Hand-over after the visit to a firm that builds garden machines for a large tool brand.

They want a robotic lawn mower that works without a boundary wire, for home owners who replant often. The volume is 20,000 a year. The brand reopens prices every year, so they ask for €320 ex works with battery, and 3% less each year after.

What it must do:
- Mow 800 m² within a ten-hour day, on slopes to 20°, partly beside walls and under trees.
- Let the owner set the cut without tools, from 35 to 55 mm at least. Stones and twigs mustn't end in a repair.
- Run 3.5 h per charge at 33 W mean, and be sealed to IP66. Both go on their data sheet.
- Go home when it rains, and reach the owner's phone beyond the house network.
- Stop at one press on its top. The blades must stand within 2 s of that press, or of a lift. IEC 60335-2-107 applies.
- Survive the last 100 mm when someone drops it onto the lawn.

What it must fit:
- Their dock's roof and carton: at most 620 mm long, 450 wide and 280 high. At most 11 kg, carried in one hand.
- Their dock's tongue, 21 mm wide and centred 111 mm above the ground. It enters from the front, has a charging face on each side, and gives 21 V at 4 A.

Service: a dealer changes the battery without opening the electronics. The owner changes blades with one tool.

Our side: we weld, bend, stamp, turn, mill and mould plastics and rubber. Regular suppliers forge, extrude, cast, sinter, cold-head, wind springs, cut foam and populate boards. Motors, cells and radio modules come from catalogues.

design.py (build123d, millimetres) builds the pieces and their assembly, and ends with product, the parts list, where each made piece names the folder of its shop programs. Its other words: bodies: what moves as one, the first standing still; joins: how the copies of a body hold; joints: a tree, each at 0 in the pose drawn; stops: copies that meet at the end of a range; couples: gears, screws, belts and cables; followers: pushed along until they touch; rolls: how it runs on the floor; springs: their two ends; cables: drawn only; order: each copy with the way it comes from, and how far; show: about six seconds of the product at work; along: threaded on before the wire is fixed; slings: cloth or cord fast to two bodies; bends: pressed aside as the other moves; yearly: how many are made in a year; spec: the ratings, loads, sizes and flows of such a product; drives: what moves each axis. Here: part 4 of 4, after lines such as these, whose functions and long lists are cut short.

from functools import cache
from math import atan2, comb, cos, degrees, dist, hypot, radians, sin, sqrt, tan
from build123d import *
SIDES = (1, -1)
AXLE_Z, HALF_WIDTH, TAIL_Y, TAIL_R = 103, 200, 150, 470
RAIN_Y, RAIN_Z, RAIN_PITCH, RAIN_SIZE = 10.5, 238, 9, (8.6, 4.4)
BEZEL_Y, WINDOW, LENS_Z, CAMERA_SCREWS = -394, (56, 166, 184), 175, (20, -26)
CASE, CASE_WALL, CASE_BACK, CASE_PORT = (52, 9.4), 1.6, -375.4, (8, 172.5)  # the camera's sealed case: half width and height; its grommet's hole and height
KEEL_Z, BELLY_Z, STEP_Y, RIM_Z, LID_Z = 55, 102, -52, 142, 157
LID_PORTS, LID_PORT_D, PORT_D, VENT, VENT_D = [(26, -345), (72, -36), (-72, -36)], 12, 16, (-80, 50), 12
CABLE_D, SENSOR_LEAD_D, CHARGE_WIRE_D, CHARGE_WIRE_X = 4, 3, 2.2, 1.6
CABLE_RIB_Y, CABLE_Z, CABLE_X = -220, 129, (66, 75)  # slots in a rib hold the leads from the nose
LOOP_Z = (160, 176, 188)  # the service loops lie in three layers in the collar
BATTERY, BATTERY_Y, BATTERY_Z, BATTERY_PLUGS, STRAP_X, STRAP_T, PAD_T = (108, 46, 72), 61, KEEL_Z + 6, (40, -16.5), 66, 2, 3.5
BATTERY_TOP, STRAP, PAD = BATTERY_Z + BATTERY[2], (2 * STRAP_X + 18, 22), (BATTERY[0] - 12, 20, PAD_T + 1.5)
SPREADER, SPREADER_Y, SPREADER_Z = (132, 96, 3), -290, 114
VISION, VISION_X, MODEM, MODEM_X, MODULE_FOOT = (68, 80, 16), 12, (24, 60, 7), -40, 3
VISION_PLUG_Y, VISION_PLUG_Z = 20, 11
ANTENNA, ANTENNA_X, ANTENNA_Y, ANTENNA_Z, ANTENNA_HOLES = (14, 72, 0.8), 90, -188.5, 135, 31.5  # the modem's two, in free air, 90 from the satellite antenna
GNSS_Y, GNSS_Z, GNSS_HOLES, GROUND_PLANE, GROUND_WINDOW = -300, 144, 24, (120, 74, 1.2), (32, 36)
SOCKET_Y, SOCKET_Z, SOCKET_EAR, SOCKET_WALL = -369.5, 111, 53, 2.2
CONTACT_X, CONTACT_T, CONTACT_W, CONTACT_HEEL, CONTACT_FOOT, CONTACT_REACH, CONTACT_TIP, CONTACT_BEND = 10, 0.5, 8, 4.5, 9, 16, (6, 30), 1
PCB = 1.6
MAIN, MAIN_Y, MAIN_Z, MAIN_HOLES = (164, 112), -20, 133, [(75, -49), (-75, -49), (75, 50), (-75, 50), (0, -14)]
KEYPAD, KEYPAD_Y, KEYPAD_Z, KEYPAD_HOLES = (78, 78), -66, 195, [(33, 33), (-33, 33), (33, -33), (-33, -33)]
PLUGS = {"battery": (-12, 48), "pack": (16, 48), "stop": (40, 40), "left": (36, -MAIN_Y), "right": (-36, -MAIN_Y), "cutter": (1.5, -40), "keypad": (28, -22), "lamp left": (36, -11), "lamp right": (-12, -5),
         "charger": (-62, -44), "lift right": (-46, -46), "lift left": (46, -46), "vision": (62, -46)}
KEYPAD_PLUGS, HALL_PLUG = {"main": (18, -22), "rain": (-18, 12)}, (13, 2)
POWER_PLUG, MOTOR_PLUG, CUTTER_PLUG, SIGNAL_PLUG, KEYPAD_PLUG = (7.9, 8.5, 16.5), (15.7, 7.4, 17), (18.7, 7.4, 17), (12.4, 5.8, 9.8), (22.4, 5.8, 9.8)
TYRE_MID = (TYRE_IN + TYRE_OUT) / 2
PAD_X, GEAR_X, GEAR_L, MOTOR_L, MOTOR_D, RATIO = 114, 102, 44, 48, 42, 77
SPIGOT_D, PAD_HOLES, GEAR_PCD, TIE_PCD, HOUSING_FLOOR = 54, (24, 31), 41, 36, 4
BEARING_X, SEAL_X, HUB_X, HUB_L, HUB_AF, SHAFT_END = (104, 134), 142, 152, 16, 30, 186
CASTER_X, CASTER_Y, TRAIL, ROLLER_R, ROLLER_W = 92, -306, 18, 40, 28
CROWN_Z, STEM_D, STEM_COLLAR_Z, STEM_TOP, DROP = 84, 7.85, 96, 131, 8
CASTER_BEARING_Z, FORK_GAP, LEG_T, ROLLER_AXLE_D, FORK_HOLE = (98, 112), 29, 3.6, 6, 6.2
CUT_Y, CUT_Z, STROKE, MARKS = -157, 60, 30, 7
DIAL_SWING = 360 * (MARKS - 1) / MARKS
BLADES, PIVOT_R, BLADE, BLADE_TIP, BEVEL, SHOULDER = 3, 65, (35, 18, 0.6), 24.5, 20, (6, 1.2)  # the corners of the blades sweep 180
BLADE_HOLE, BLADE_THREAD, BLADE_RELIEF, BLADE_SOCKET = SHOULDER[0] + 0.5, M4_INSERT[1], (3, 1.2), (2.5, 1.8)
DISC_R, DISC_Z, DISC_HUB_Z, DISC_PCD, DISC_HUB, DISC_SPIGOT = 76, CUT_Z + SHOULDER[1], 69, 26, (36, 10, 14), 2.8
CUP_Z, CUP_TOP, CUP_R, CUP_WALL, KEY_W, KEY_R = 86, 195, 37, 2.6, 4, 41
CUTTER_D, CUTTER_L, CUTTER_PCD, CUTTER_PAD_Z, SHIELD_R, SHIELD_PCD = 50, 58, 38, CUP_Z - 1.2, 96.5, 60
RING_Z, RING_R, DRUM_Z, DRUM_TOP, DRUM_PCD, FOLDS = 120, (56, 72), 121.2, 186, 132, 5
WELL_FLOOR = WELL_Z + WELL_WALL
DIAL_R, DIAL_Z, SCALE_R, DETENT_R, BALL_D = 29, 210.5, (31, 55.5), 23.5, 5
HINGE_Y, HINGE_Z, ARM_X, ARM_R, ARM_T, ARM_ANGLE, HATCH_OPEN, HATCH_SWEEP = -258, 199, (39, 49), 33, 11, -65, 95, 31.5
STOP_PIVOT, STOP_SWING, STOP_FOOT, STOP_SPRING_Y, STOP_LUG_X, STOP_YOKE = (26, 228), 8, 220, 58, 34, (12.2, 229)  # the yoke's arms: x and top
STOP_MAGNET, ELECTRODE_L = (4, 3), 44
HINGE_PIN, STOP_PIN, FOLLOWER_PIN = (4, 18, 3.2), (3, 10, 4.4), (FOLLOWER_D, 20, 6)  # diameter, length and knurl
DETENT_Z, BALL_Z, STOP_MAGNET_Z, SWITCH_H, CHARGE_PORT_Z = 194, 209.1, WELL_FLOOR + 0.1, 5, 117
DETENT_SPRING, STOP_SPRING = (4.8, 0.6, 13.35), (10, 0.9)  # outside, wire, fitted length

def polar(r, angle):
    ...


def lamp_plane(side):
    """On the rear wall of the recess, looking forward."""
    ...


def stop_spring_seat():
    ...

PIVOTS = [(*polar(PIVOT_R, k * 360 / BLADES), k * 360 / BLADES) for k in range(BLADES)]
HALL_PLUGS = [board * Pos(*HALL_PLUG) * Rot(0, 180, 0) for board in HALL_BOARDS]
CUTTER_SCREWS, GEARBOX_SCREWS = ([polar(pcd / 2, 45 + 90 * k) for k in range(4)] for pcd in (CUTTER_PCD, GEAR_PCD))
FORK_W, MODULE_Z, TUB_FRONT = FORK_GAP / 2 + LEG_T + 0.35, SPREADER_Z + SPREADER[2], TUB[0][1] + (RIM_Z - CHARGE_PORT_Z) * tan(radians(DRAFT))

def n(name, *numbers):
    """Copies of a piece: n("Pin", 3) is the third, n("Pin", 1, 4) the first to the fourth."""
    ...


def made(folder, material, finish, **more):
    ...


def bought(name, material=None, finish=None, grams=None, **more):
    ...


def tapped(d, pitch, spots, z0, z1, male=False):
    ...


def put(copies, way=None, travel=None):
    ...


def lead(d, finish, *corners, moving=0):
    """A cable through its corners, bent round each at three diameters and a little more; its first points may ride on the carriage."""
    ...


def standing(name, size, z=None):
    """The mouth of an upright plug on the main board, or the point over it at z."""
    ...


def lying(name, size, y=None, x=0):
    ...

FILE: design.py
def harness():
    black, motor_x, low = "black rubber", GEAR_X - GEAR_L - MOTOR_L + 5, MAIN_Z + PCB + SIGNAL_PLUG[1] / 2
    hang = lambda name, z=KEYPAD_Z - SIGNAL_PLUG[2], x=0: (KEYPAD_PLUGS[name][0] + x, KEYPAD_Y + KEYPAD_PLUGS[name][1], z)
    slot = lambda x: [(x, CABLE_RIB_Y - 10, CABLE_Z), (x, CABLE_RIB_Y + 10, CABLE_Z)]
    hall = [(place * Pos(0, -SIGNAL_PLUG[2], SIGNAL_PLUG[1] / 2)).position for place in HALL_PLUGS]
    vision = lambda side: (VISION_X + side * (VISION[0] / 2 - 2 + SIGNAL_PLUG[2]), SPREADER_Y + VISION_PLUG_Y, MODULE_Z + VISION_PLUG_Z)
    over, under = [(x, y + 13, LID_Z + 9) for x, y in LID_PORTS], [(x, y, LID_Z - 8.5) for x, y in LID_PORTS]
    (pack_x, pack_y), cutter_y, (port_x, port_y) = (BATTERY_PLUGS[0], BATTERY_Y + BATTERY_PLUGS[1]), CUT_Y + CUTTER_D / 2 + 6, LID_PORTS[0]
    lower, middle, upper = LOOP_Z
    # The battery's two leads lie in loops in the collar; they reach 80 below the keel, where the pack is plugged. The cutter's loop follows the carriage down.
    cables = [lead(4.5, black, (-pack_x, pack_y, BATTERY_TOP + POWER_PLUG[2]), (-pack_x, pack_y, middle), (-pack_x, -45, middle), (PLUGS["battery"][0], -45, middle), standing("battery", POWER_PLUG, middle), standing("battery", POWER_PLUG)),
              lead(SENSOR_LEAD_D, black, (pack_x, pack_y, BATTERY_TOP + SIGNAL_PLUG[2]), (pack_x, pack_y, middle), (47, 24, middle), (47, -30, middle), (PLUGS["pack"][0], -30, middle), standing("pack", SIGNAL_PLUG, middle), standing("pack", SIGNAL_PLUG)),
              lead(4.5, black, (0, cutter_y, CUP_Z + CUTTER_L - 9), (0, cutter_y, 187), (0, -100, 187), (0, -88, 170), standing("cutter", CUTTER_PLUG, 170), standing("cutter", CUTTER_PLUG), moving=2),
              # The leads of keypad and stop cap are 200 long, so that they are plugged with the well lying beside the collar
              lead(3.5, black, hang("main"), hang("main", lower), (-45, hang("main")[1], lower), (-45, -48, lower), (8, -48, lower), standing("keypad", KEYPAD_PLUG, lower), standing("keypad", KEYPAD_PLUG)),
              lead(SENSOR_LEAD_D, black, hall[2], (hall[2].X, 46, hall[2].Z), (20, 46, upper), (20, -14, upper), (PLUGS["stop"][0], -14, upper), standing("stop", SIGNAL_PLUG, upper), standing("stop", SIGNAL_PLUG)),
              lead(CABLE_D, black, (35, SPREADER_Y + VISION[1] / 2 - 9, MODULE_Z + 7), (35, -246, MODULE_Z + 7), (CABLE_X[1], -246, CABLE_Z), slot(CABLE_X[1])[1], (CABLE_X[1], -120, low), lying("vision", SIGNAL_PLUG, -96), lying("vision", SIGNAL_PLUG)),
              # The camera's lead is 290 long and passes round the satellite antenna; like the lamps', it is plugged into the lid before the shell is lowered
              lead(CABLE_D, black, (0, BEZEL_Y + 15, CASE_PORT[1]), (0, -369.2, CASE_PORT[1]), (0, -359, LID_Z + 5), (0, port_y, LID_Z + 5), (-port_x, -325, LID_Z + 5), (-port_x, -240, LID_Z + 5), (port_x, -240, LID_Z + 9), over[0]),
              # The two leads from the lid to the vision computer are 170 long or more, and are plugged with the lid held up
              lead(CABLE_D, black, under[0], (port_x, port_y, 135), (-58, port_y, 135), (-58, vision(-1)[1], vision(-1)[2] + 1), vision(-1)),
              lead(2, black, (14, GNSS_Y, GNSS_Z - 4), (56, GNSS_Y, GNSS_Z - 5), (56, -340, 130), (72, -340, vision(1)[2]), (72, *vision(1)[1:]), vision(1)),
              lead(2, black, (MODEM_X + MODEM[0] / 2 - 1, SPREADER_Y, MODULE_Z + 5), (VISION_X - VISION[0] / 2 + 1, SPREADER_Y, MODULE_Z + 5))]
    for s, side, port, outer, inner in zip(SIDES, ("left", "right"), hall, over[1:], under[1:]):
        lamp, x, wire, coax = (lamp_plane(s).location * Pos(0, 0, -19.5)).position, s * CABLE_X[0], s * CHARGE_WIRE_X, MODEM_X + s * 6
        cables += [lead(4.5, black, (s * motor_x, 0, AXLE_Z + MOTOR_D / 2 + 1), (s * 5, 0, MAIN_Z - 1), (s * 5, 0, 168), standing(side, MOTOR_PLUG, 168), standing(side, MOTOR_PLUG)),
                   lead(SENSOR_LEAD_D, black, port, (x, port.Y, port.Z), (x, -250, 138), *slot(x), (x, -130, 143), lying("lift " + side, SIGNAL_PLUG, -98), lying("lift " + side, SIGNAL_PLUG)),
                   lead(SENSOR_LEAD_D, black, lamp, (lamp.X, -36, lamp.Z - 2.5), (lamp.X, -36, 196), (s * 94, 78, 196), (s * 88, 78, LID_Z + 11), (s * 81, 0, LID_Z + 9), (outer[0], -12, LID_Z + 9), outer),
                   lead(2, black, inner, (*inner[:2], 141), (s * 53, -34, 141), (s * 48, -33, 157), standing("lamp " + side, SIGNAL_PLUG, 157), standing("lamp " + side, SIGNAL_PLUG)),
                   lead(1.2, black, (coax, SPREADER_Y + MODEM[1] / 2 - 9, MODULE_Z + 5), (coax, -238, MODULE_Z + 4), (s * ANTENNA_X, -238, MODULE_Z + 4), (s * ANTENNA_X, -238, 141), (s * ANTENNA_X, -214, 141), (s * ANTENNA_X, -206, ANTENNA_Z + ANTENNA[2])),
                   # The charging wires are soldered to the contacts' feet
                   lead(CHARGE_WIRE_D, "red rubber" if s > 0 else black, (s * (CONTACT_X + 4), SOCKET_Y + 1, SOCKET_Z + 3), (wire, SOCKET_Y + 1.5, CHARGE_PORT_Z), (wire, wire - 346, CHARGE_PORT_Z), (wire - 71, wire - 346, CHARGE_PORT_Z + 8),
                        (wire - 71, -270, CABLE_Z), *slot(wire - CABLE_X[1]), (wire - 76, -130, 136), lying("charger", POWER_PLUG, -104, wire), lying("charger", POWER_PLUG, None, wire)),
                   lead(1.2, black, (s * RAIN_PITCH / 2, RAIN_Y, RAIN_Z - ELECTRODE_L - 7), (s * RAIN_PITCH / 2, RAIN_Y, 181), hang("rain", 181, s * 1.3), hang("rain", x=s * 1.3))]
    return cables


PAINT, GRAIN, BLACK, INSIDE, STEEL = "#8a7c78 paint", "#45474b plastic", "#303134 plastic", "#26272a plastic", "stainless steel"
BIG_SCREW, SMALL_SCREW, M4_SCREW = (bought(name, finish=STEEL) for name in ("TAPPING 3.9x13", "TAPPING 2.9x9.5", "ISO7045 M4x10 with locking patch"))
WHEEL_MOTOR, GEARBOX = "brushless motor 42 x 48, 18 V 30 W, 3700 rpm, with Hall sensors", "planetary gearbox 42 mm, three stages, 77:1, 5 N m"
CUTTER_MOTOR = "brushless motor 50 x 58, 18 V 65 W, 3000 rpm, with Hall sensors and winding thermistor"
UP, DOWN, REAR, FRONT = (0, 0, 1), (0, 0, -1), (0, 1, 0), (0, -1, 0)

pieces = {
    "Shell": made("shell", "ASA", PAINT), "Top insert": made("insert", "ASA", GRAIN), "Hatch": made("hatch", "ASA", GRAIN), "Hatch trim": made("hatch_trim", "ASA", PAINT),
    "Left skirt": made("left_skirt", "ASA", "#35373a plastic"), "Right skirt": made("right_skirt", "ASA", "#35373a plastic"), "Comb": made("comb", "PP", BLACK), "Tail cover": made("tail_cover", "ASA", "#35373a plastic"),
    "Camera hood": made("hood", "ASA", PAINT), "Camera bezel": made("bezel", "ASA", "black plastic"), "Camera case": made("camera_case", "ASA", "black plastic"),
    "Window tape": made("window_tape", "foam", "black foam"), "Lamp lens": made("lamp_lens", "PC", "#17171a clear"), "Charging socket": made("socket", "PC-ABS V0", "black plastic"),
    "Charging contact": made("contact", "phosphor bronze", "nickel", flexible=True),
    "Tub": made("tub", "PP-GF30", INSIDE), "Lid": made("lid", "PP-GF30", INSIDE), "Lid seal": made("lid_seal", "silicone", "white rubber"), "Well gasket": made("well_gasket", "foam", "black foam"),
    "Battery cover": made("bay_cover", "PP-GF30", INSIDE), "Battery seal": made("bay_seal", "silicone", "white rubber"),
    "Battery strap": made("strap", "galvanised steel DX51D", "zinc steel"), "Battery pad": made("battery_pad", "foam", "black foam"), "Ground plane": made("ground_plane", "galvanised steel DX51D", "zinc steel"), "Heat spreader": made("spreader", "aluminium 5052-H32", "aluminium"),
    "Main board": made("main_board", "FR4", "green plastic"), "Keypad board": made("keypad_board", "FR4", "green plastic"), "Hall board": made("hall_board", "FR4", "green plastic"),
    "Control well": made("well", "PC-ABS", BLACK), "Dial": made("dial", "ABS", BLACK), "Pointer": made("pointer", "ABS", "#b9bbbd plastic"), "Scale ring": made("scale_ring", "ABS", GRAIN),
    "Key panel": made("key_panel", "rubber EPDM", "#1c1c1e rubber"), "Catch": made("catch", "acetal (POM)", "black plastic", flexible=True), "Stop cap": made("stop_cap", "ASA", "#d01828 plastic"),
    "Rain electrode": made("electrode", "stainless steel 304", STEEL), "Detent spring": made("detent_spring", "stainless steel 304", STEEL), "Stop spring": made("stop_spring", "stainless steel 304", STEEL),
    "Height cam": made("cam", "acetal (POM)", "white plastic"), "Cam bridge": made("bridge", "galvanised steel DX51D", "zinc steel"),
    "Motor cup": made("cup", "PA6-GF30", INSIDE), "Guide drum": made("drum", "PA6-GF30", INSIDE), "Bellows": made("bellows", "rubber EPDM", "black rubber"),
    "Blade shield": made("shield", "PP", BLACK), "Cutting disc": made("disc", "PA6-GF30", INSIDE), "Blade": made("blade", "stainless steel 420", STEEL),
    "Disc hub": made("disc_hub", "aluminium 6061-T6", "aluminium", threads=[*tapped(4, 0.7, [polar(DISC_PCD / 2, 60 + 120 * k) for k in range(3)], 0, DISC_HUB[1]),
                                                                            {"male": False, "d": 4, "pitch": 0.7, "from": [4, 0, DISC_HUB[1] / 2], "to": [DISC_HUB[0] / 2, 0, DISC_HUB[1] / 2]}]),
    "Blade screw": made("blade_screw", "stainless steel 304", STEEL, threads=tapped(4, 0.7, [(0, 0)], SHOULDER[1] + BLADE_RELIEF[1], SHOULDER[1] + BLADE_THREAD, True)),
    "Bearing housing": made("housing", "aluminium A380", "black paint"), "Wheel shaft": made("wheel_shaft", "stainless steel 303", STEEL, threads=tapped(10, 1.5, [(0, 0)], HUB_X + HUB_L + 2.5, SHAFT_END, True)),
    "Wheel hub": made("wheel_hub", "sintered stainless steel", STEEL), "Wheel": made("wheel", "PP-GF30", BLACK), "Tyre": made("tyre", "TPE", "#2c2c2d rubber"), "Wheel cover": made("wheel_cover", "ASA", "#3a393b plastic"),
    "Caster fork": made("fork", "PA6-GF30", INSIDE), "Roller": made("roller", "PA6", BLACK), "Caster stem": made("stem", "stainless steel 304", STEEL), "Roller axle": made("roller_axle", "stainless steel 304", STEEL),
    "Outer spacer": made("outer_spacer", "aluminium 6063-T6", "aluminium"), "Inner spacer": made("inner_spacer", "aluminium 6063-T6", "aluminium"), "Bearing retainer": made("retainer", "stainless steel 430", STEEL),

    **{f"{name} screw": BIG_SCREW for name in ("Lid", "Shell", "Skirt", "Toe", "Comb", "Socket", "Strap", "Well", "Drum", "Housing")},
    **{f"{name} screw": SMALL_SCREW for name in ("Insert", "Hood", "Camera", "Contact", "Main board", "Lift board", "Receiver", "Keypad", "Stop board", "Catch", "Trim", "Dial", "Shield", "Foot", "Bridge", "Retainer", "Antenna")},
    "Tail screw": bought("TAPPING 3.9x16", finish=STEEL), "Module screw": bought("TAPPING 2.9x13", finish=STEEL), "Cutter motor screw": M4_SCREW, "Disc screw": M4_SCREW, "Cover screw": M4_SCREW,
    "Gearbox screw": bought("ISO7045 M3x8 with locking patch", finish=STEEL), "Set screw": bought("ISO4026 M4x10 with locking patch", finish=STEEL), "Blade insert": bought("INSERT M4x8"), "Cover insert": bought("INSERT M4x8"),
    "Tie screw": bought("pan head screw DIN 7985 M3 x 60 with locking patch", "steel", "zinc steel", threads=tapped(3, 0.5, [(0, 0)], 0, -60, True)),
    "Wheel nut": bought("ISO7040 M10", finish=STEEL), "Wheel washer": bought("ISO7089 M10", finish=STEEL), "Cam washer": bought("push-on locking washer for a 16 mm shaft", "spring steel", "blackened steel", flexible=True),
    **{name: bought(f"knurled pin {d} x {length}, knurled at one end", "stainless steel 303", STEEL) for name, (d, length, _) in (("Hinge pin", HINGE_PIN), ("Stop pin", STOP_PIN), ("Follower pin", FOLLOWER_PIN))},
    "Stem clip": bought("DIN6799 7"), "Axle clip": bought("DIN6799 5"), "Circlip": bought("circlip DIN 471 12 x 1", "spring steel", "blackened steel", flexible=True),
    "Wheel bearing outer": bought("BEARING 6001-2RS", "steel", "steel"), "Wheel bearing inner": bought("BEARING 6001-2RS", "steel", "steel"), "Caster bearing outer": bought("BEARING 608-2RS", "steel", "steel"), "Caster bearing inner": bought("BEARING 608-2RS", "steel", "steel"),
    "Detent ball": bought("BALL 5"), "Magnet": bought("MAGNET 6x3"), "Stop magnet": bought("MAGNET 4x3"), "Lamp": bought("LED 5"), "Dial O-ring": bought("ORING 16x2"), "Lid O-ring": bought("ORING 12.5x1.5"), "Housing O-ring": bought("ORING 53.5x2.5"),
    "Cutter O-ring": bought("ORING 4x1.5"), "Gearbox O-ring": bought("ORING 3x1.5"), "Lamp plug": bought("sealed socket for a 5 mm LED, 2 way, 1 A", "PA6", "black plastic", 0.5),
    "Wheel seal": bought("shaft seal 16 x 28 x 5", "rubber NBR", "black rubber"), "Cutter seal": bought("shaft seal 8 x 22 x 7", "rubber NBR", "black rubber"),
    "Lid socket": bought("sealed M8 panel socket with its angled plug, M12 x 1 neck, 8 way, 1.5 A, IP67", "PA6", "black plastic", 8, threads=tapped(LID_PORT_D, 1, [(0, 0)], 0, -8.5, True)),
    "Socket nut": bought("thin lock nut M12 x 1", "brass", "nickel", threads=tapped(LID_PORT_D, 1, [(0, 0)], 0, 3)), "Rain plug": bought("slit socket for a 2.5 mm pin, crimped to its wire", "phosphor bronze", "nickel", 0.4),
    "Camera grommet": bought("sealing grommet for an 8 mm hole and a 4 mm cable", "rubber EPDM", "black rubber"), "Charging grommet": bought("sealing grommet for a 16 mm hole and two 2.2 mm wires", "rubber EPDM", "black rubber"),
    "Vent": bought("snap-in membrane vent 12 mm, IP67", "PA6", "black plastic", 2),
    "Camera window": bought("cover glass 112 x 18 x 1.2, tinted", "glass", "#101012 clear"), "Display glass": bought("cover glass 46 x 29 x 1.1, tinted", "glass", "#101012 clear"),
    "Wheel motor": bought(WHEEL_MOTOR, "steel", "blackened steel", 270), "Wheel rotor": bought(WHEEL_MOTOR, "steel", "steel", 75),
    "Gearbox": bought(GEARBOX, "steel", "zinc steel", 260, threads=[*tapped(3, 0.5, GEARBOX_SCREWS, GEAR_X, GEAR_X - 6.5),
                                                                    *tapped(3, 0.5, [polar(TIE_PCD / 2, 45 + 90 * k) for k in range(4)], GEAR_X - GEAR_L, GEAR_X - GEAR_L + 14)]),
    "Gearbox sun": bought(GEARBOX, "steel", "steel", 4), "Gearbox output": bought(GEARBOX, "steel", "steel", 145),
    "Cutter motor": bought(CUTTER_MOTOR, "steel", "blackened steel", 470, threads=tapped(4, 0.7, CUTTER_SCREWS, CUP_Z + 3, CUP_Z + 10)),
    "Cutter rotor": bought(CUTTER_MOTOR, "steel", "steel", 150),
    "Battery": bought("lithium-ion battery pack 21 V 7 Ah, 5S2P, with protection board, fuse and thermistor", "PC-ABS", "#27407a plastic", 900),
    "Vision computer": bought("vision computer module 12 to 24 V 5 W", "aluminium", "aluminium", 130), "Modem": bought("4G, Wi-Fi and Bluetooth modem with two U.FL sockets, 5 V 1 W", "FR4", "nickel", 22),
    "Antenna": bought("printed antenna 72 x 14, 700 to 2700 MHz, with U.FL lead", "FR4", "black plastic", 2),
    "Satellite receiver": bought("RTK satellite receiver with multiband patch antenna, 5 V 0.5 W", "FR4", "#c9b79c plastic", 60), "Camera": bought("stereo and colour camera module, 5 V 1 W", "aluminium", "black plastic", 35),
    "Display": bought("OLED display module 42 x 25, I2C, 3.3 V 0.1 W", "FR4", "black plastic", 9),
    "Battery plug": bought("JST VH header and plug, 2 way, 10 A", "PA6", "white plastic", 1), "Charging plug": bought("JST VH side header and plug, 2 way, 10 A", "PA6", "white plastic", 1),
    "Motor plug": bought("Molex Micro-Fit header and plug, 8 way, 8.5 A", "PA6", "black plastic", 3), "Cutter plug": bought("Molex Micro-Fit header and plug, 10 way, 8.5 A", "PA6", "black plastic", 4),
    "Signal plug": bought("JST XH header and plug, 4 way, 3 A", "PA6", "white plastic", 1),
    "Side plug": bought("JST XH side header and plug, 4 way, 3 A", "PA6", "white plastic", 1), "Keypad plug": bought("JST XH header and plug, 8 way, 3 A", "PA6", "white plastic", 1),
}

bodies = {"chassis": ["Tub-1"],
          "dial": ["Dial-1", "Pointer-1", "Dial screw-1", "Height cam-1", "Cam washer-1"], "detent": ["Detent ball-1"],
          "carriage": ["Motor cup-1", "Follower pin-1", "Cutter seal-1", "Cutter motor-1", *n("Cutter motor screw", 1, 4), *n("Cutter O-ring", 1, 4), "Blade shield-1", *n("Shield screw", 1, 4)],
          "disc": ["Cutter rotor-1", "Disc hub-1", "Set screw-1", "Cutting disc-1", *n("Disc screw", 1, 3), *n("Blade insert", 1, 3), *n("Blade screw", 1, 3)],
          **{f"blade {k}": n("Blade", k) for k in (1, 2, 3)},
          "hatch": ["Hatch-1", "Hatch trim-1", *n("Trim screw", 1, 3)], "stop cap": ["Stop cap-1", "Stop magnet-1"]}

joints = [{"name": "hatch", "type": "hinge", "on": "chassis", "moves": "hatch", "at": [0, HINGE_Y, HINGE_Z], "axis": [1, 0, 0], "range": [0, HATCH_OPEN], "holds_by": ["Catch-1", "Hatch-1"]},
          {"name": "stop", "type": "hinge", "on": "chassis", "moves": "stop cap", "at": [0, *STOP_PIVOT], "axis": [-1, 0, 0], "range": [0, STOP_SWING]},
          {"name": "dial", "type": "hinge", "on": "chassis", "moves": "dial", "at": [0, CUT_Y, DIAL_Z], "axis": [0, 0, 1], "range": [0, round(DIAL_SWING, 1)], "holds_by": ["Detent ball-1", "Dial-1"]},
          {"name": "detent", "type": "slide", "on": "chassis", "moves": "detent", "at": [DETENT_R, CUT_Y, BALL_Z], "axis": [0, 0, 1], "range": [-1.3, 0]},
          {"name": "height", "type": "slide", "on": "chassis", "moves": "carriage", "at": [0, CUT_Y, DRUM_Z], "axis": [0, 0, 1], "range": [-STROKE, 0]},
          {"name": "disc", "type": "hinge", "on": "carriage", "moves": "disc", "at": [0, CUT_Y, DISC_Z], "axis": [0, 0, 1]},
          *[{"name": f"blade {k + 1}", "type": "hinge", "on": "disc", "moves": f"blade {k + 1}", "at": [x, CUT_Y + y, CUT_Z], "axis": [0, 0, 1]} for k, (x, y, _) in enumerate(PIVOTS)]]
joins = [["Camera bezel-1", "Camera hood-1", "glue"], ["Window tape-1", "Camera bezel-1", "glue"], ["Camera window-1", "Window tape-1", "glue"], ["Vent-1", "Lid-1", "snap"], ["Battery pad-1", "Battery strap-1", "glue"], ["Display-1", "Keypad board-1", "solder"],
         *[[name, "Control well-1", "glue"] for name in ("Display glass-1", "Key panel-1", "Scale ring-1")], ["Pointer-1", "Dial-1", "snap"], ["Stop magnet-1", "Stop cap-1", "glue"],
         ["Camera case-1", "Camera bezel-1", "glue"], ["Cam washer-1", "Height cam-1", "press"],
         ["Follower pin-1", "Motor cup-1", "press"], ["Cutter seal-1", "Motor cup-1", "press"], *[[name, "Cutting disc-1", "press"] for name in n("Blade insert", 1, 3)], *[[name, "Tub-1", "press"] for name in n("Cover insert", 1, 4)],
         *[[name, "Main board-1", "solder"] for name in ("Battery plug-1", "Charging plug-1", *n("Motor plug", 1, 2), "Cutter plug-1", *n("Signal plug", 1, 4), *n("Side plug", 1, 3), "Keypad plug-1")],
         ["Signal plug-5", "Keypad board-1", "solder"], ["Keypad plug-2", "Keypad board-1", "solder"], *[[f"Side plug-{k + 3}", f"Hall board-{k}", "solder"] for k in (1, 2, 3)]]
couples, drives = [], [{"joint": "disc", "by": ["Cutter motor-1", "Cutter rotor-1"], "rated": 0.2, "peak": 0.35, "speed": 18000}]
casters, wheel_drives, wheels, skirts, pins = [], [], [], [], []

for k, s, side in ((1, 1, "left"), (2, -1, "right")):
    c, out, inward, x = lambda name: f"{name}-{k}", (s, 0, 0), (-s, 0, 0), s * CASTER_X
    two, four = lambda name: n(name, 2 * k - 1, 2 * k), lambda name: n(name, 4 * k - 3, 4 * k)
    bearing = lambda name, i: [two(f"{name} bearing outer")[i], two(f"{name} bearing inner")[i]]
    bodies |= {f"{side} wheel": [*map(c, ("Wheel shaft", "Gearbox output", "Circlip", "Wheel hub", "Wheel", "Tyre", "Wheel washer", "Wheel nut", "Wheel cover")), *two("Wheel bearing inner")],
               f"{side} rotor": [c("Wheel rotor"), c("Gearbox sun")], f"{side} swivel": [*two("Caster bearing inner"), c("Inner spacer")],
               f"{side} caster": [*map(c, ("Caster stem", "Stem clip", "Magnet", "Caster fork", "Roller axle", "Axle clip"))], f"{side} roller": [c("Roller")]}
    # The stem slides in its bearings' inner rings and turns with them; the ground holds it up, and it drops when the mower is lifted
    joints += [{"name": f"{side} wheel", "type": "hinge", "on": "chassis", "moves": f"{side} wheel", "at": [s * TYRE_MID, 0, AXLE_Z], "axis": [1, 0, 0]},
               {"name": f"{side} rotor", "type": "hinge", "on": "chassis", "moves": f"{side} rotor", "at": [s * (GEAR_X - GEAR_L), 0, AXLE_Z], "axis": [1, 0, 0]},
               {"name": f"{side} swivel", "type": "hinge", "on": "chassis", "moves": f"{side} swivel", "at": [x, CASTER_Y, CASTER_BEARING_Z[0]], "axis": [0, 0, 1]},
               {"name": f"{side} drop", "type": "slide", "on": f"{side} swivel", "moves": f"{side} caster", "at": [x, CASTER_Y, CASTER_BEARING_Z[0]], "axis": [0, 0, 1], "range": [-DROP, 0], "lifted": True, "holds_by": "load"},
               {"name": f"{side} roller", "type": "hinge", "on": f"{side} caster", "moves": f"{side} roller", "at": [x, CASTER_Y + TRAIL, ROLLER_R], "axis": [1, 0, 0]}]
    couples += [{"follows": f"{side} rotor", "drive": f"{side} wheel", "ratio": RATIO, "between": [c("Gearbox sun"), c("Gearbox output")], "unit": True}]
    # 0.077 N m through 77:1 at 73% gives 4.3 N m; 10 kg on a 25 degree lawn takes 2.6 N m at each wheel
    drives += [{"joint": f"{side} wheel", "by": [c("Wheel motor"), c("Wheel rotor")], "rated": 4, "peak": 5, "speed": 288}]
    joins += [[c("Lamp lens"), "Shell-1", "glue"], [c("Lamp"), c("Lamp lens"), "glue"], [c("Lamp plug"), c("Lamp"), "press"], [c("Rain electrode"), "Control well-1", "glue"], [c("Hinge pin"), "Control well-1", "press"], [c("Stop pin"), "Control well-1", "press"],
              [c("Gearbox sun"), c("Wheel rotor"), "press"], [c("Tyre"), c("Wheel"), "overmould"], [c("Wheel cover"), c("Wheel"), "snap"], [c("Circlip"), c("Wheel shaft"), "snap"], [c("Wheel seal"), c("Bearing housing"), "press"],
              *[[name, c("Bearing housing"), "press"] for name in two("Wheel bearing outer")], *[[name, c("Wheel shaft"), "press"] for name in two("Wheel bearing inner")], *[[name, "Tub-1", "press"] for name in two("Caster bearing outer")],
              [c("Rain plug"), c("Rain electrode"), "press"], [c("Caster stem"), c("Caster fork"), "press"], [c("Magnet"), c("Caster stem"), "glue"], [c("Stem clip"), c("Caster stem"), "snap"], [c("Axle clip"), c("Roller axle"), "snap"]]
    # The cartridge is pressed into its tower by a tube on the lower outer ring, before the fork is in the way
    casters += [{"group": f"{side} cartridge", "steps": [put(c("Caster stem")), put(bearing("Caster", 0), UP, 36), put([c("Outer spacer"), c("Inner spacer")], UP, 30), put(bearing("Caster", 1), UP, 22),
                                                        put(c("Stem clip"), (-1, 0, 0), 12), put(c("Magnet"), UP, 6)]},
                put(f"@{side} cartridge", DOWN, 45), put(c("Bearing retainer"), DOWN, 16), put(two("Retainer screw"), DOWN, 15),
                put(c("Caster fork"), DOWN, 15), put(c("Roller"), DOWN, 55), put(c("Roller axle"), (1, 0, 0), 42), put(c("Axle clip"), UP, 16)]
    # The outer bearing goes onto the shaft first; the other is pressed on both its rings at once, while housing and shaft stand on a stepped anvil
    shaft = {"group": f"{side} shaft", "steps": [put(c("Wheel shaft")), put(bearing("Wheel", 1), inward, 56)]}
    wheel_drives += [{"group": f"{side} drive", "steps": [put(c("Bearing housing")), shaft, put(f"@{side} shaft", out, 60), put(bearing("Wheel", 0), inward, 26), put(c("Circlip"), inward, 16),
                                                         put(c("Wheel seal"), out, 46), put(four("Gearbox O-ring"), inward, 16), put([*map(c, ("Gearbox", "Gearbox sun", "Gearbox output"))], inward, 16), put(four("Gearbox screw"), out, 20),
                                                         put([c("Wheel motor"), c("Wheel rotor")], inward, 14), put(four("Tie screw"), inward, 60), put(c("Housing O-ring"), inward, 110)]},
                     put(f"@{side} drive", out, 110), put(four("Housing screw"), out, 20)]
    wheels += [put(c("Wheel hub"), out, 50), {"group": f"{side} wheel", "steps": [put(c("Wheel")), put(c("Tyre"), out, 50)]}, put(f"@{side} wheel", out, 60), put(c("Wheel washer"), out, 25), put(c("Wheel nut"), out, 25), put(c("Wheel cover"), out, 25)]
    skirts += [put(f"{side.title()} skirt-1", out, 60)]
    pins += [put([c("Hinge pin"), c("Stop pin")], out, 25)]

order = [
    put("Tub-1"), put(n("Cover insert", 1, 4), DOWN, 12), *casters, put("Charging grommet-1", FRONT, 15),
    {"group": "socket", "steps": [put("Charging socket-1"), put(n("Charging contact", 1, 2), REAR, 25), put(n("Contact screw", 1, 2), REAR, 15)]}, put("@socket", FRONT, 20), put(n("Socket screw", 1, 2), FRONT, 40),
    put("Bellows-1", UP, 60), put("Guide drum-1", UP, 30), put(n("Drum screw", 1, 4), UP, 20),
    {"group": "cup", "steps": [put("Motor cup-1"), put(["Cutter seal-1", *n("Cutter O-ring", 1, 4)], UP, 115), put(["Cutter motor-1", "Cutter rotor-1"], UP, 130), put(n("Cutter motor screw", 1, 4), DOWN, 20)]}, put("@cup", UP, 125),
    put("Height cam-1", UP, 50), put("Follower pin-1", FRONT, 25), put("Cam bridge-1", UP, 25), put(n("Bridge screw", 1, 2), UP, 15), put("Cam washer-1", UP, 20),
    put("Disc hub-1", DOWN, 20), put("Set screw-1", (1, 0, 0), 20), put("Blade shield-1", DOWN, 30), put(n("Shield screw", 1, 4), DOWN, 30),
    *wheel_drives,
    {"group": "strap", "steps": [put("Battery strap-1"), put("Battery pad-1", DOWN, 10)]}, put("@strap", UP, 15), put(n("Strap screw", 1, 2), UP, 20),
    {"group": "main board", "steps": [put("Main board-1"), put(["Battery plug-1", "Charging plug-1", *n("Motor plug", 1, 2), "Cutter plug-1", *n("Signal plug", 1, 4), *n("Side plug", 1, 3), "Keypad plug-1"], UP, 10)]},
    put("@main board", UP, 20), put(n("Main board screw", 1, 5), UP, 20),
    *[{"group": f"Hall board {k}", "steps": [put(f"Hall board-{k}"), put(f"Side plug-{k + 3}", UP, 10)]} for k in (1, 2)], put("@Hall board 1", UP, 15), put("@Hall board 2", UP, 15), put(n("Lift board screw", 1, 4), UP, 15),
    put("Heat spreader-1", UP, 35), put("Modem-1", UP, 30), put("Vision computer-1", UP, 30), put(n("Module screw", 1, 6), UP, 25), put(n("Antenna", 1, 2), UP, 15), put(n("Antenna screw", 1, 4), UP, 15),
    put("Lid seal-1", UP, 15),
    {"group": "lid", "steps": [put("Lid-1"), put(n("Lid O-ring", 1, 4), UP, 12), put(["Vent-1", *n("Lid socket", 1, 3)], UP, 12), put(n("Socket nut", 1, 3), DOWN, 12),
                               put("Satellite receiver-1", DOWN, 20), put("Ground plane-1", DOWN, 20), put(n("Receiver screw", 1, 4), DOWN, 15)]}, put("@lid", UP, 80), put(n("Lid screw", 1, 14), UP, 20),
    put("Well gasket-1", UP, 20),
    {"group": "well", "steps": [
        put("Control well-1"), put(n("Rain electrode", 1, 2), UP, 48), put("Display glass-1", UP, 30), put(["Key panel-1", "Scale ring-1", "Catch-1"], UP, 30), put(n("Catch screw", 1, 2), UP, 20),
        {"group": "keypad", "steps": [put("Keypad board-1"), put("Display-1", UP, 10), put(["Signal plug-5", "Keypad plug-2"], DOWN, 10)]}, put("@keypad", DOWN, 20), put(n("Keypad screw", 1, 4), DOWN, 15),
        {"group": "Hall board 3", "steps": [put("Hall board-3"), put("Side plug-6", DOWN, 10)]}, put("@Hall board 3", DOWN, 15), put(n("Stop board screw", 1, 2), DOWN, 15), put(n("Rain plug", 1, 2), DOWN, 10)]},
    put("@well", UP, 40), put(n("Well screw", 1, 8), UP, 20),
    put(["Dial O-ring-1", "Detent spring-1", "Stop spring-1"], UP, 35), put("Detent ball-1", UP, 15), put("Dial-1", UP, 25), put("Dial screw-1", UP, 20), put("Pointer-1", UP, 20),
    {"group": "stop cap", "steps": [put("Stop cap-1"), put("Stop magnet-1", DOWN, 10)]}, put("@stop cap", UP, 35),
    {"group": "hatch", "steps": [put("Hatch-1"), put("Hatch trim-1", UP, 15), put(n("Trim screw", 1, 3), DOWN, 15)]}, put("@hatch", UP, 80), *pins,
    put("Comb-1", DOWN, 20), put(n("Comb screw", 1, 2), DOWN, 20), put("Tail cover-1", REAR, 30), *skirts, put([*n("Skirt screw", 1, 4), *n("Tail screw", 1, 2)], UP, 20), put(n("Foot screw", 1, 2), REAR, 40), put(n("Toe screw", 1, 2), DOWN, 30),
    {"group": "shell", "steps": [
        put("Shell-1"), {"put": ["Top insert-1"], "from": list(DOWN), "travel": 150}, put(n("Insert screw", 1, 6), DOWN, 15), *[put(n(name, 1, 2), tuple(-lamp_plane(1).z_dir), 12) for name in ("Lamp lens", "Lamp", "Lamp plug")],
        {"group": "camera", "steps": [put("Camera bezel-1"), put("Window tape-1", FRONT, 8), put("Camera window-1", FRONT, 8), put("Camera-1", REAR, 15), put(n("Camera screw", 1, 2), REAR, 15),
                                      {"group": "camera case", "steps": [put("Camera case-1"), put("Camera grommet-1", REAR, 8)]}, put("@camera case", REAR, 20), put("Camera hood-1", UP, 35)]},
        put("@camera", UP, 20), put(n("Hood screw", 1, 2), DOWN, 15)]},
    put("@shell", UP, 190), put(n("Shell screw", 1, 6), DOWN, 150), *wheels,
    put("Battery-1", DOWN, 100), {"group": "battery cover", "steps": [put("Battery cover-1"), put("Battery seal-1", UP, 10)]}, put("@battery cover", DOWN, 15), put(n("Cover screw", 1, 4), DOWN, 15),
    {"group": "disc", "steps": [put("Cutting disc-1"), put(n("Blade insert", 1, 3), DOWN, 10)]}, put("@disc", DOWN, 20), put(n("Disc screw", 1, 3), DOWN, 15), put(n("Blade", 1, 3), DOWN, 10), put(n("Blade screw", 1, 3), DOWN, 15),
]

product = {
    "name": "Robotic lawn mower",
    "yearly": 20000,
    "pieces": pieces,
    "bodies": bodies,
    "joins": joins,
    "joints": joints,
    "drives": drives,
    "couples": couples,
    "followers": [{"joint": "height", "between": ["Follower pin-1", "Height cam-1"], "toward": -1}, {"joint": "detent", "between": ["Detent ball-1", "Dial-1"], "toward": 1}],
    "stops": [{"joint": "hatch", "at": 0, "between": ["Hatch-1", "Control well-1"]}, {"joint": "hatch", "at": HATCH_OPEN, "between": ["Hatch-1", "Lid-1"]},
              *[{"joint": "stop", "at": at, "between": ["Stop cap-1", "Control well-1"]} for at in (0, STOP_SWING)], *[{"joint": "dial", "at": at, "between": ["Dial-1", "Control well-1"]} for at in (0, round(DIAL_SWING, 1))]],
    "springs": [{"copy": "Detent spring-1", "from": ["chassis", [DETENT_R, CUT_Y, DETENT_Z]], "to": ["detent", [DETENT_R, CUT_Y, DETENT_Z + DETENT_SPRING[2]]]},
                {"copy": "Stop spring-1", "from": ["chassis", [0, STOP_SPRING_Y, WELL_FLOOR]], "to": ["stop cap", [0, STOP_SPRING_Y, stop_spring_seat()]]}],
    "slings": [["Bellows-1", "chassis", "carriage"]],
    "bends": [["Catch-1", "Hatch-1"]],
    "rolls": {"along": list(FRONT), "wheels": [["left wheel", "Tyre-1"], ["right wheel", "Tyre-2"], ["left roller", "Roller-1"], ["right roller", "Roller-2"]]},
    # Rail     Source                                     Feeds
    # 21 V     battery, 10 A fuse, main switch transistor three motor bridges (phase peaks: wheels 2.5 A each, cutter 7.5 A), vision computer; 1.7 A mean
    # charge   two nose contacts, 21 V 4 A from the dock  battery, through a diode and a transistor that the controller closes only between 5 and 45 C; the thermistor comes by the pack cable
    # feed     21 V rail or dock, through a diode each    5 V converter, so that the dock wakes the controller whatever the state of the pack
    # 5 V      step-down converter, 1 A                   motors' Hall sensors, lamps, 3.3 V regulator
    # 3.3 V    regulator, 0.2 A                           controller, inertial sensor, keypad, display, rain electrodes, lift and stop sensors
    # The first key closes the main switch, and the controller, which the dock wakes too, holds it until that key is held down or the pack runs low. Off, nothing draws on the pack.
    # Each motor has one cable to its bridge: three phases, three Hall signals and their supply, and for the cutter a thermistor. The controller reads two phase currents of each and limits them;
    # it derates the cutter from 80 C, and takes a jolt at the inertial sensor or a step in the wheels' currents for a collision.
    # The stop cap and each caster have two channels, one to the controller and one wired. The stop cap, both casters down, or a tilt past 40 degrees clear a latch that only the middle key sets again.
    # The latch opens the cutter's bridge and puts a 1.5 ohm resistor on its windings (6 A; the disc stands in 1.6 s). 0.3 s later it shorts the wheel motors, which stay braked on a slope.
    # Camera, satellite receiver and modem take power and data from the vision computer, which talks to the controller by a serial line. Camera and lamps plug into sealed sockets on the lid.
    "cables": harness(),
    "order": order,
    "show": [{"move": {"hatch": HATCH_OPEN}, "seconds": 0.8}, {"move": {"dial": 4 * 360 / MARKS}, "seconds": 1}, {"move": {"hatch": 0}, "seconds": 0.7}, {"light": True, "move": {"disc": 720}, "seconds": 0.5},
             {"move": {"roll": 600, "disc": 5760}, "seconds": 2, "steady": True}, {"move": {"roll": 400, "disc": 7920, "left swivel": 180, "right swivel": -180}, "seconds": 1, "steady": True},
             {"move": {"stop": STOP_SWING, "disc": 8280}, "seconds": 0.5}],
    "spec": {"size": [558, 400, 251], "grams": 10000, "volts": 21, "watts": 33, "ip": 66, "run_hours": 3.5,
             "work": [{"drive": "dial", "by": "hand", "out": "height", "travel": STROKE, "newtons": 14}]},
}
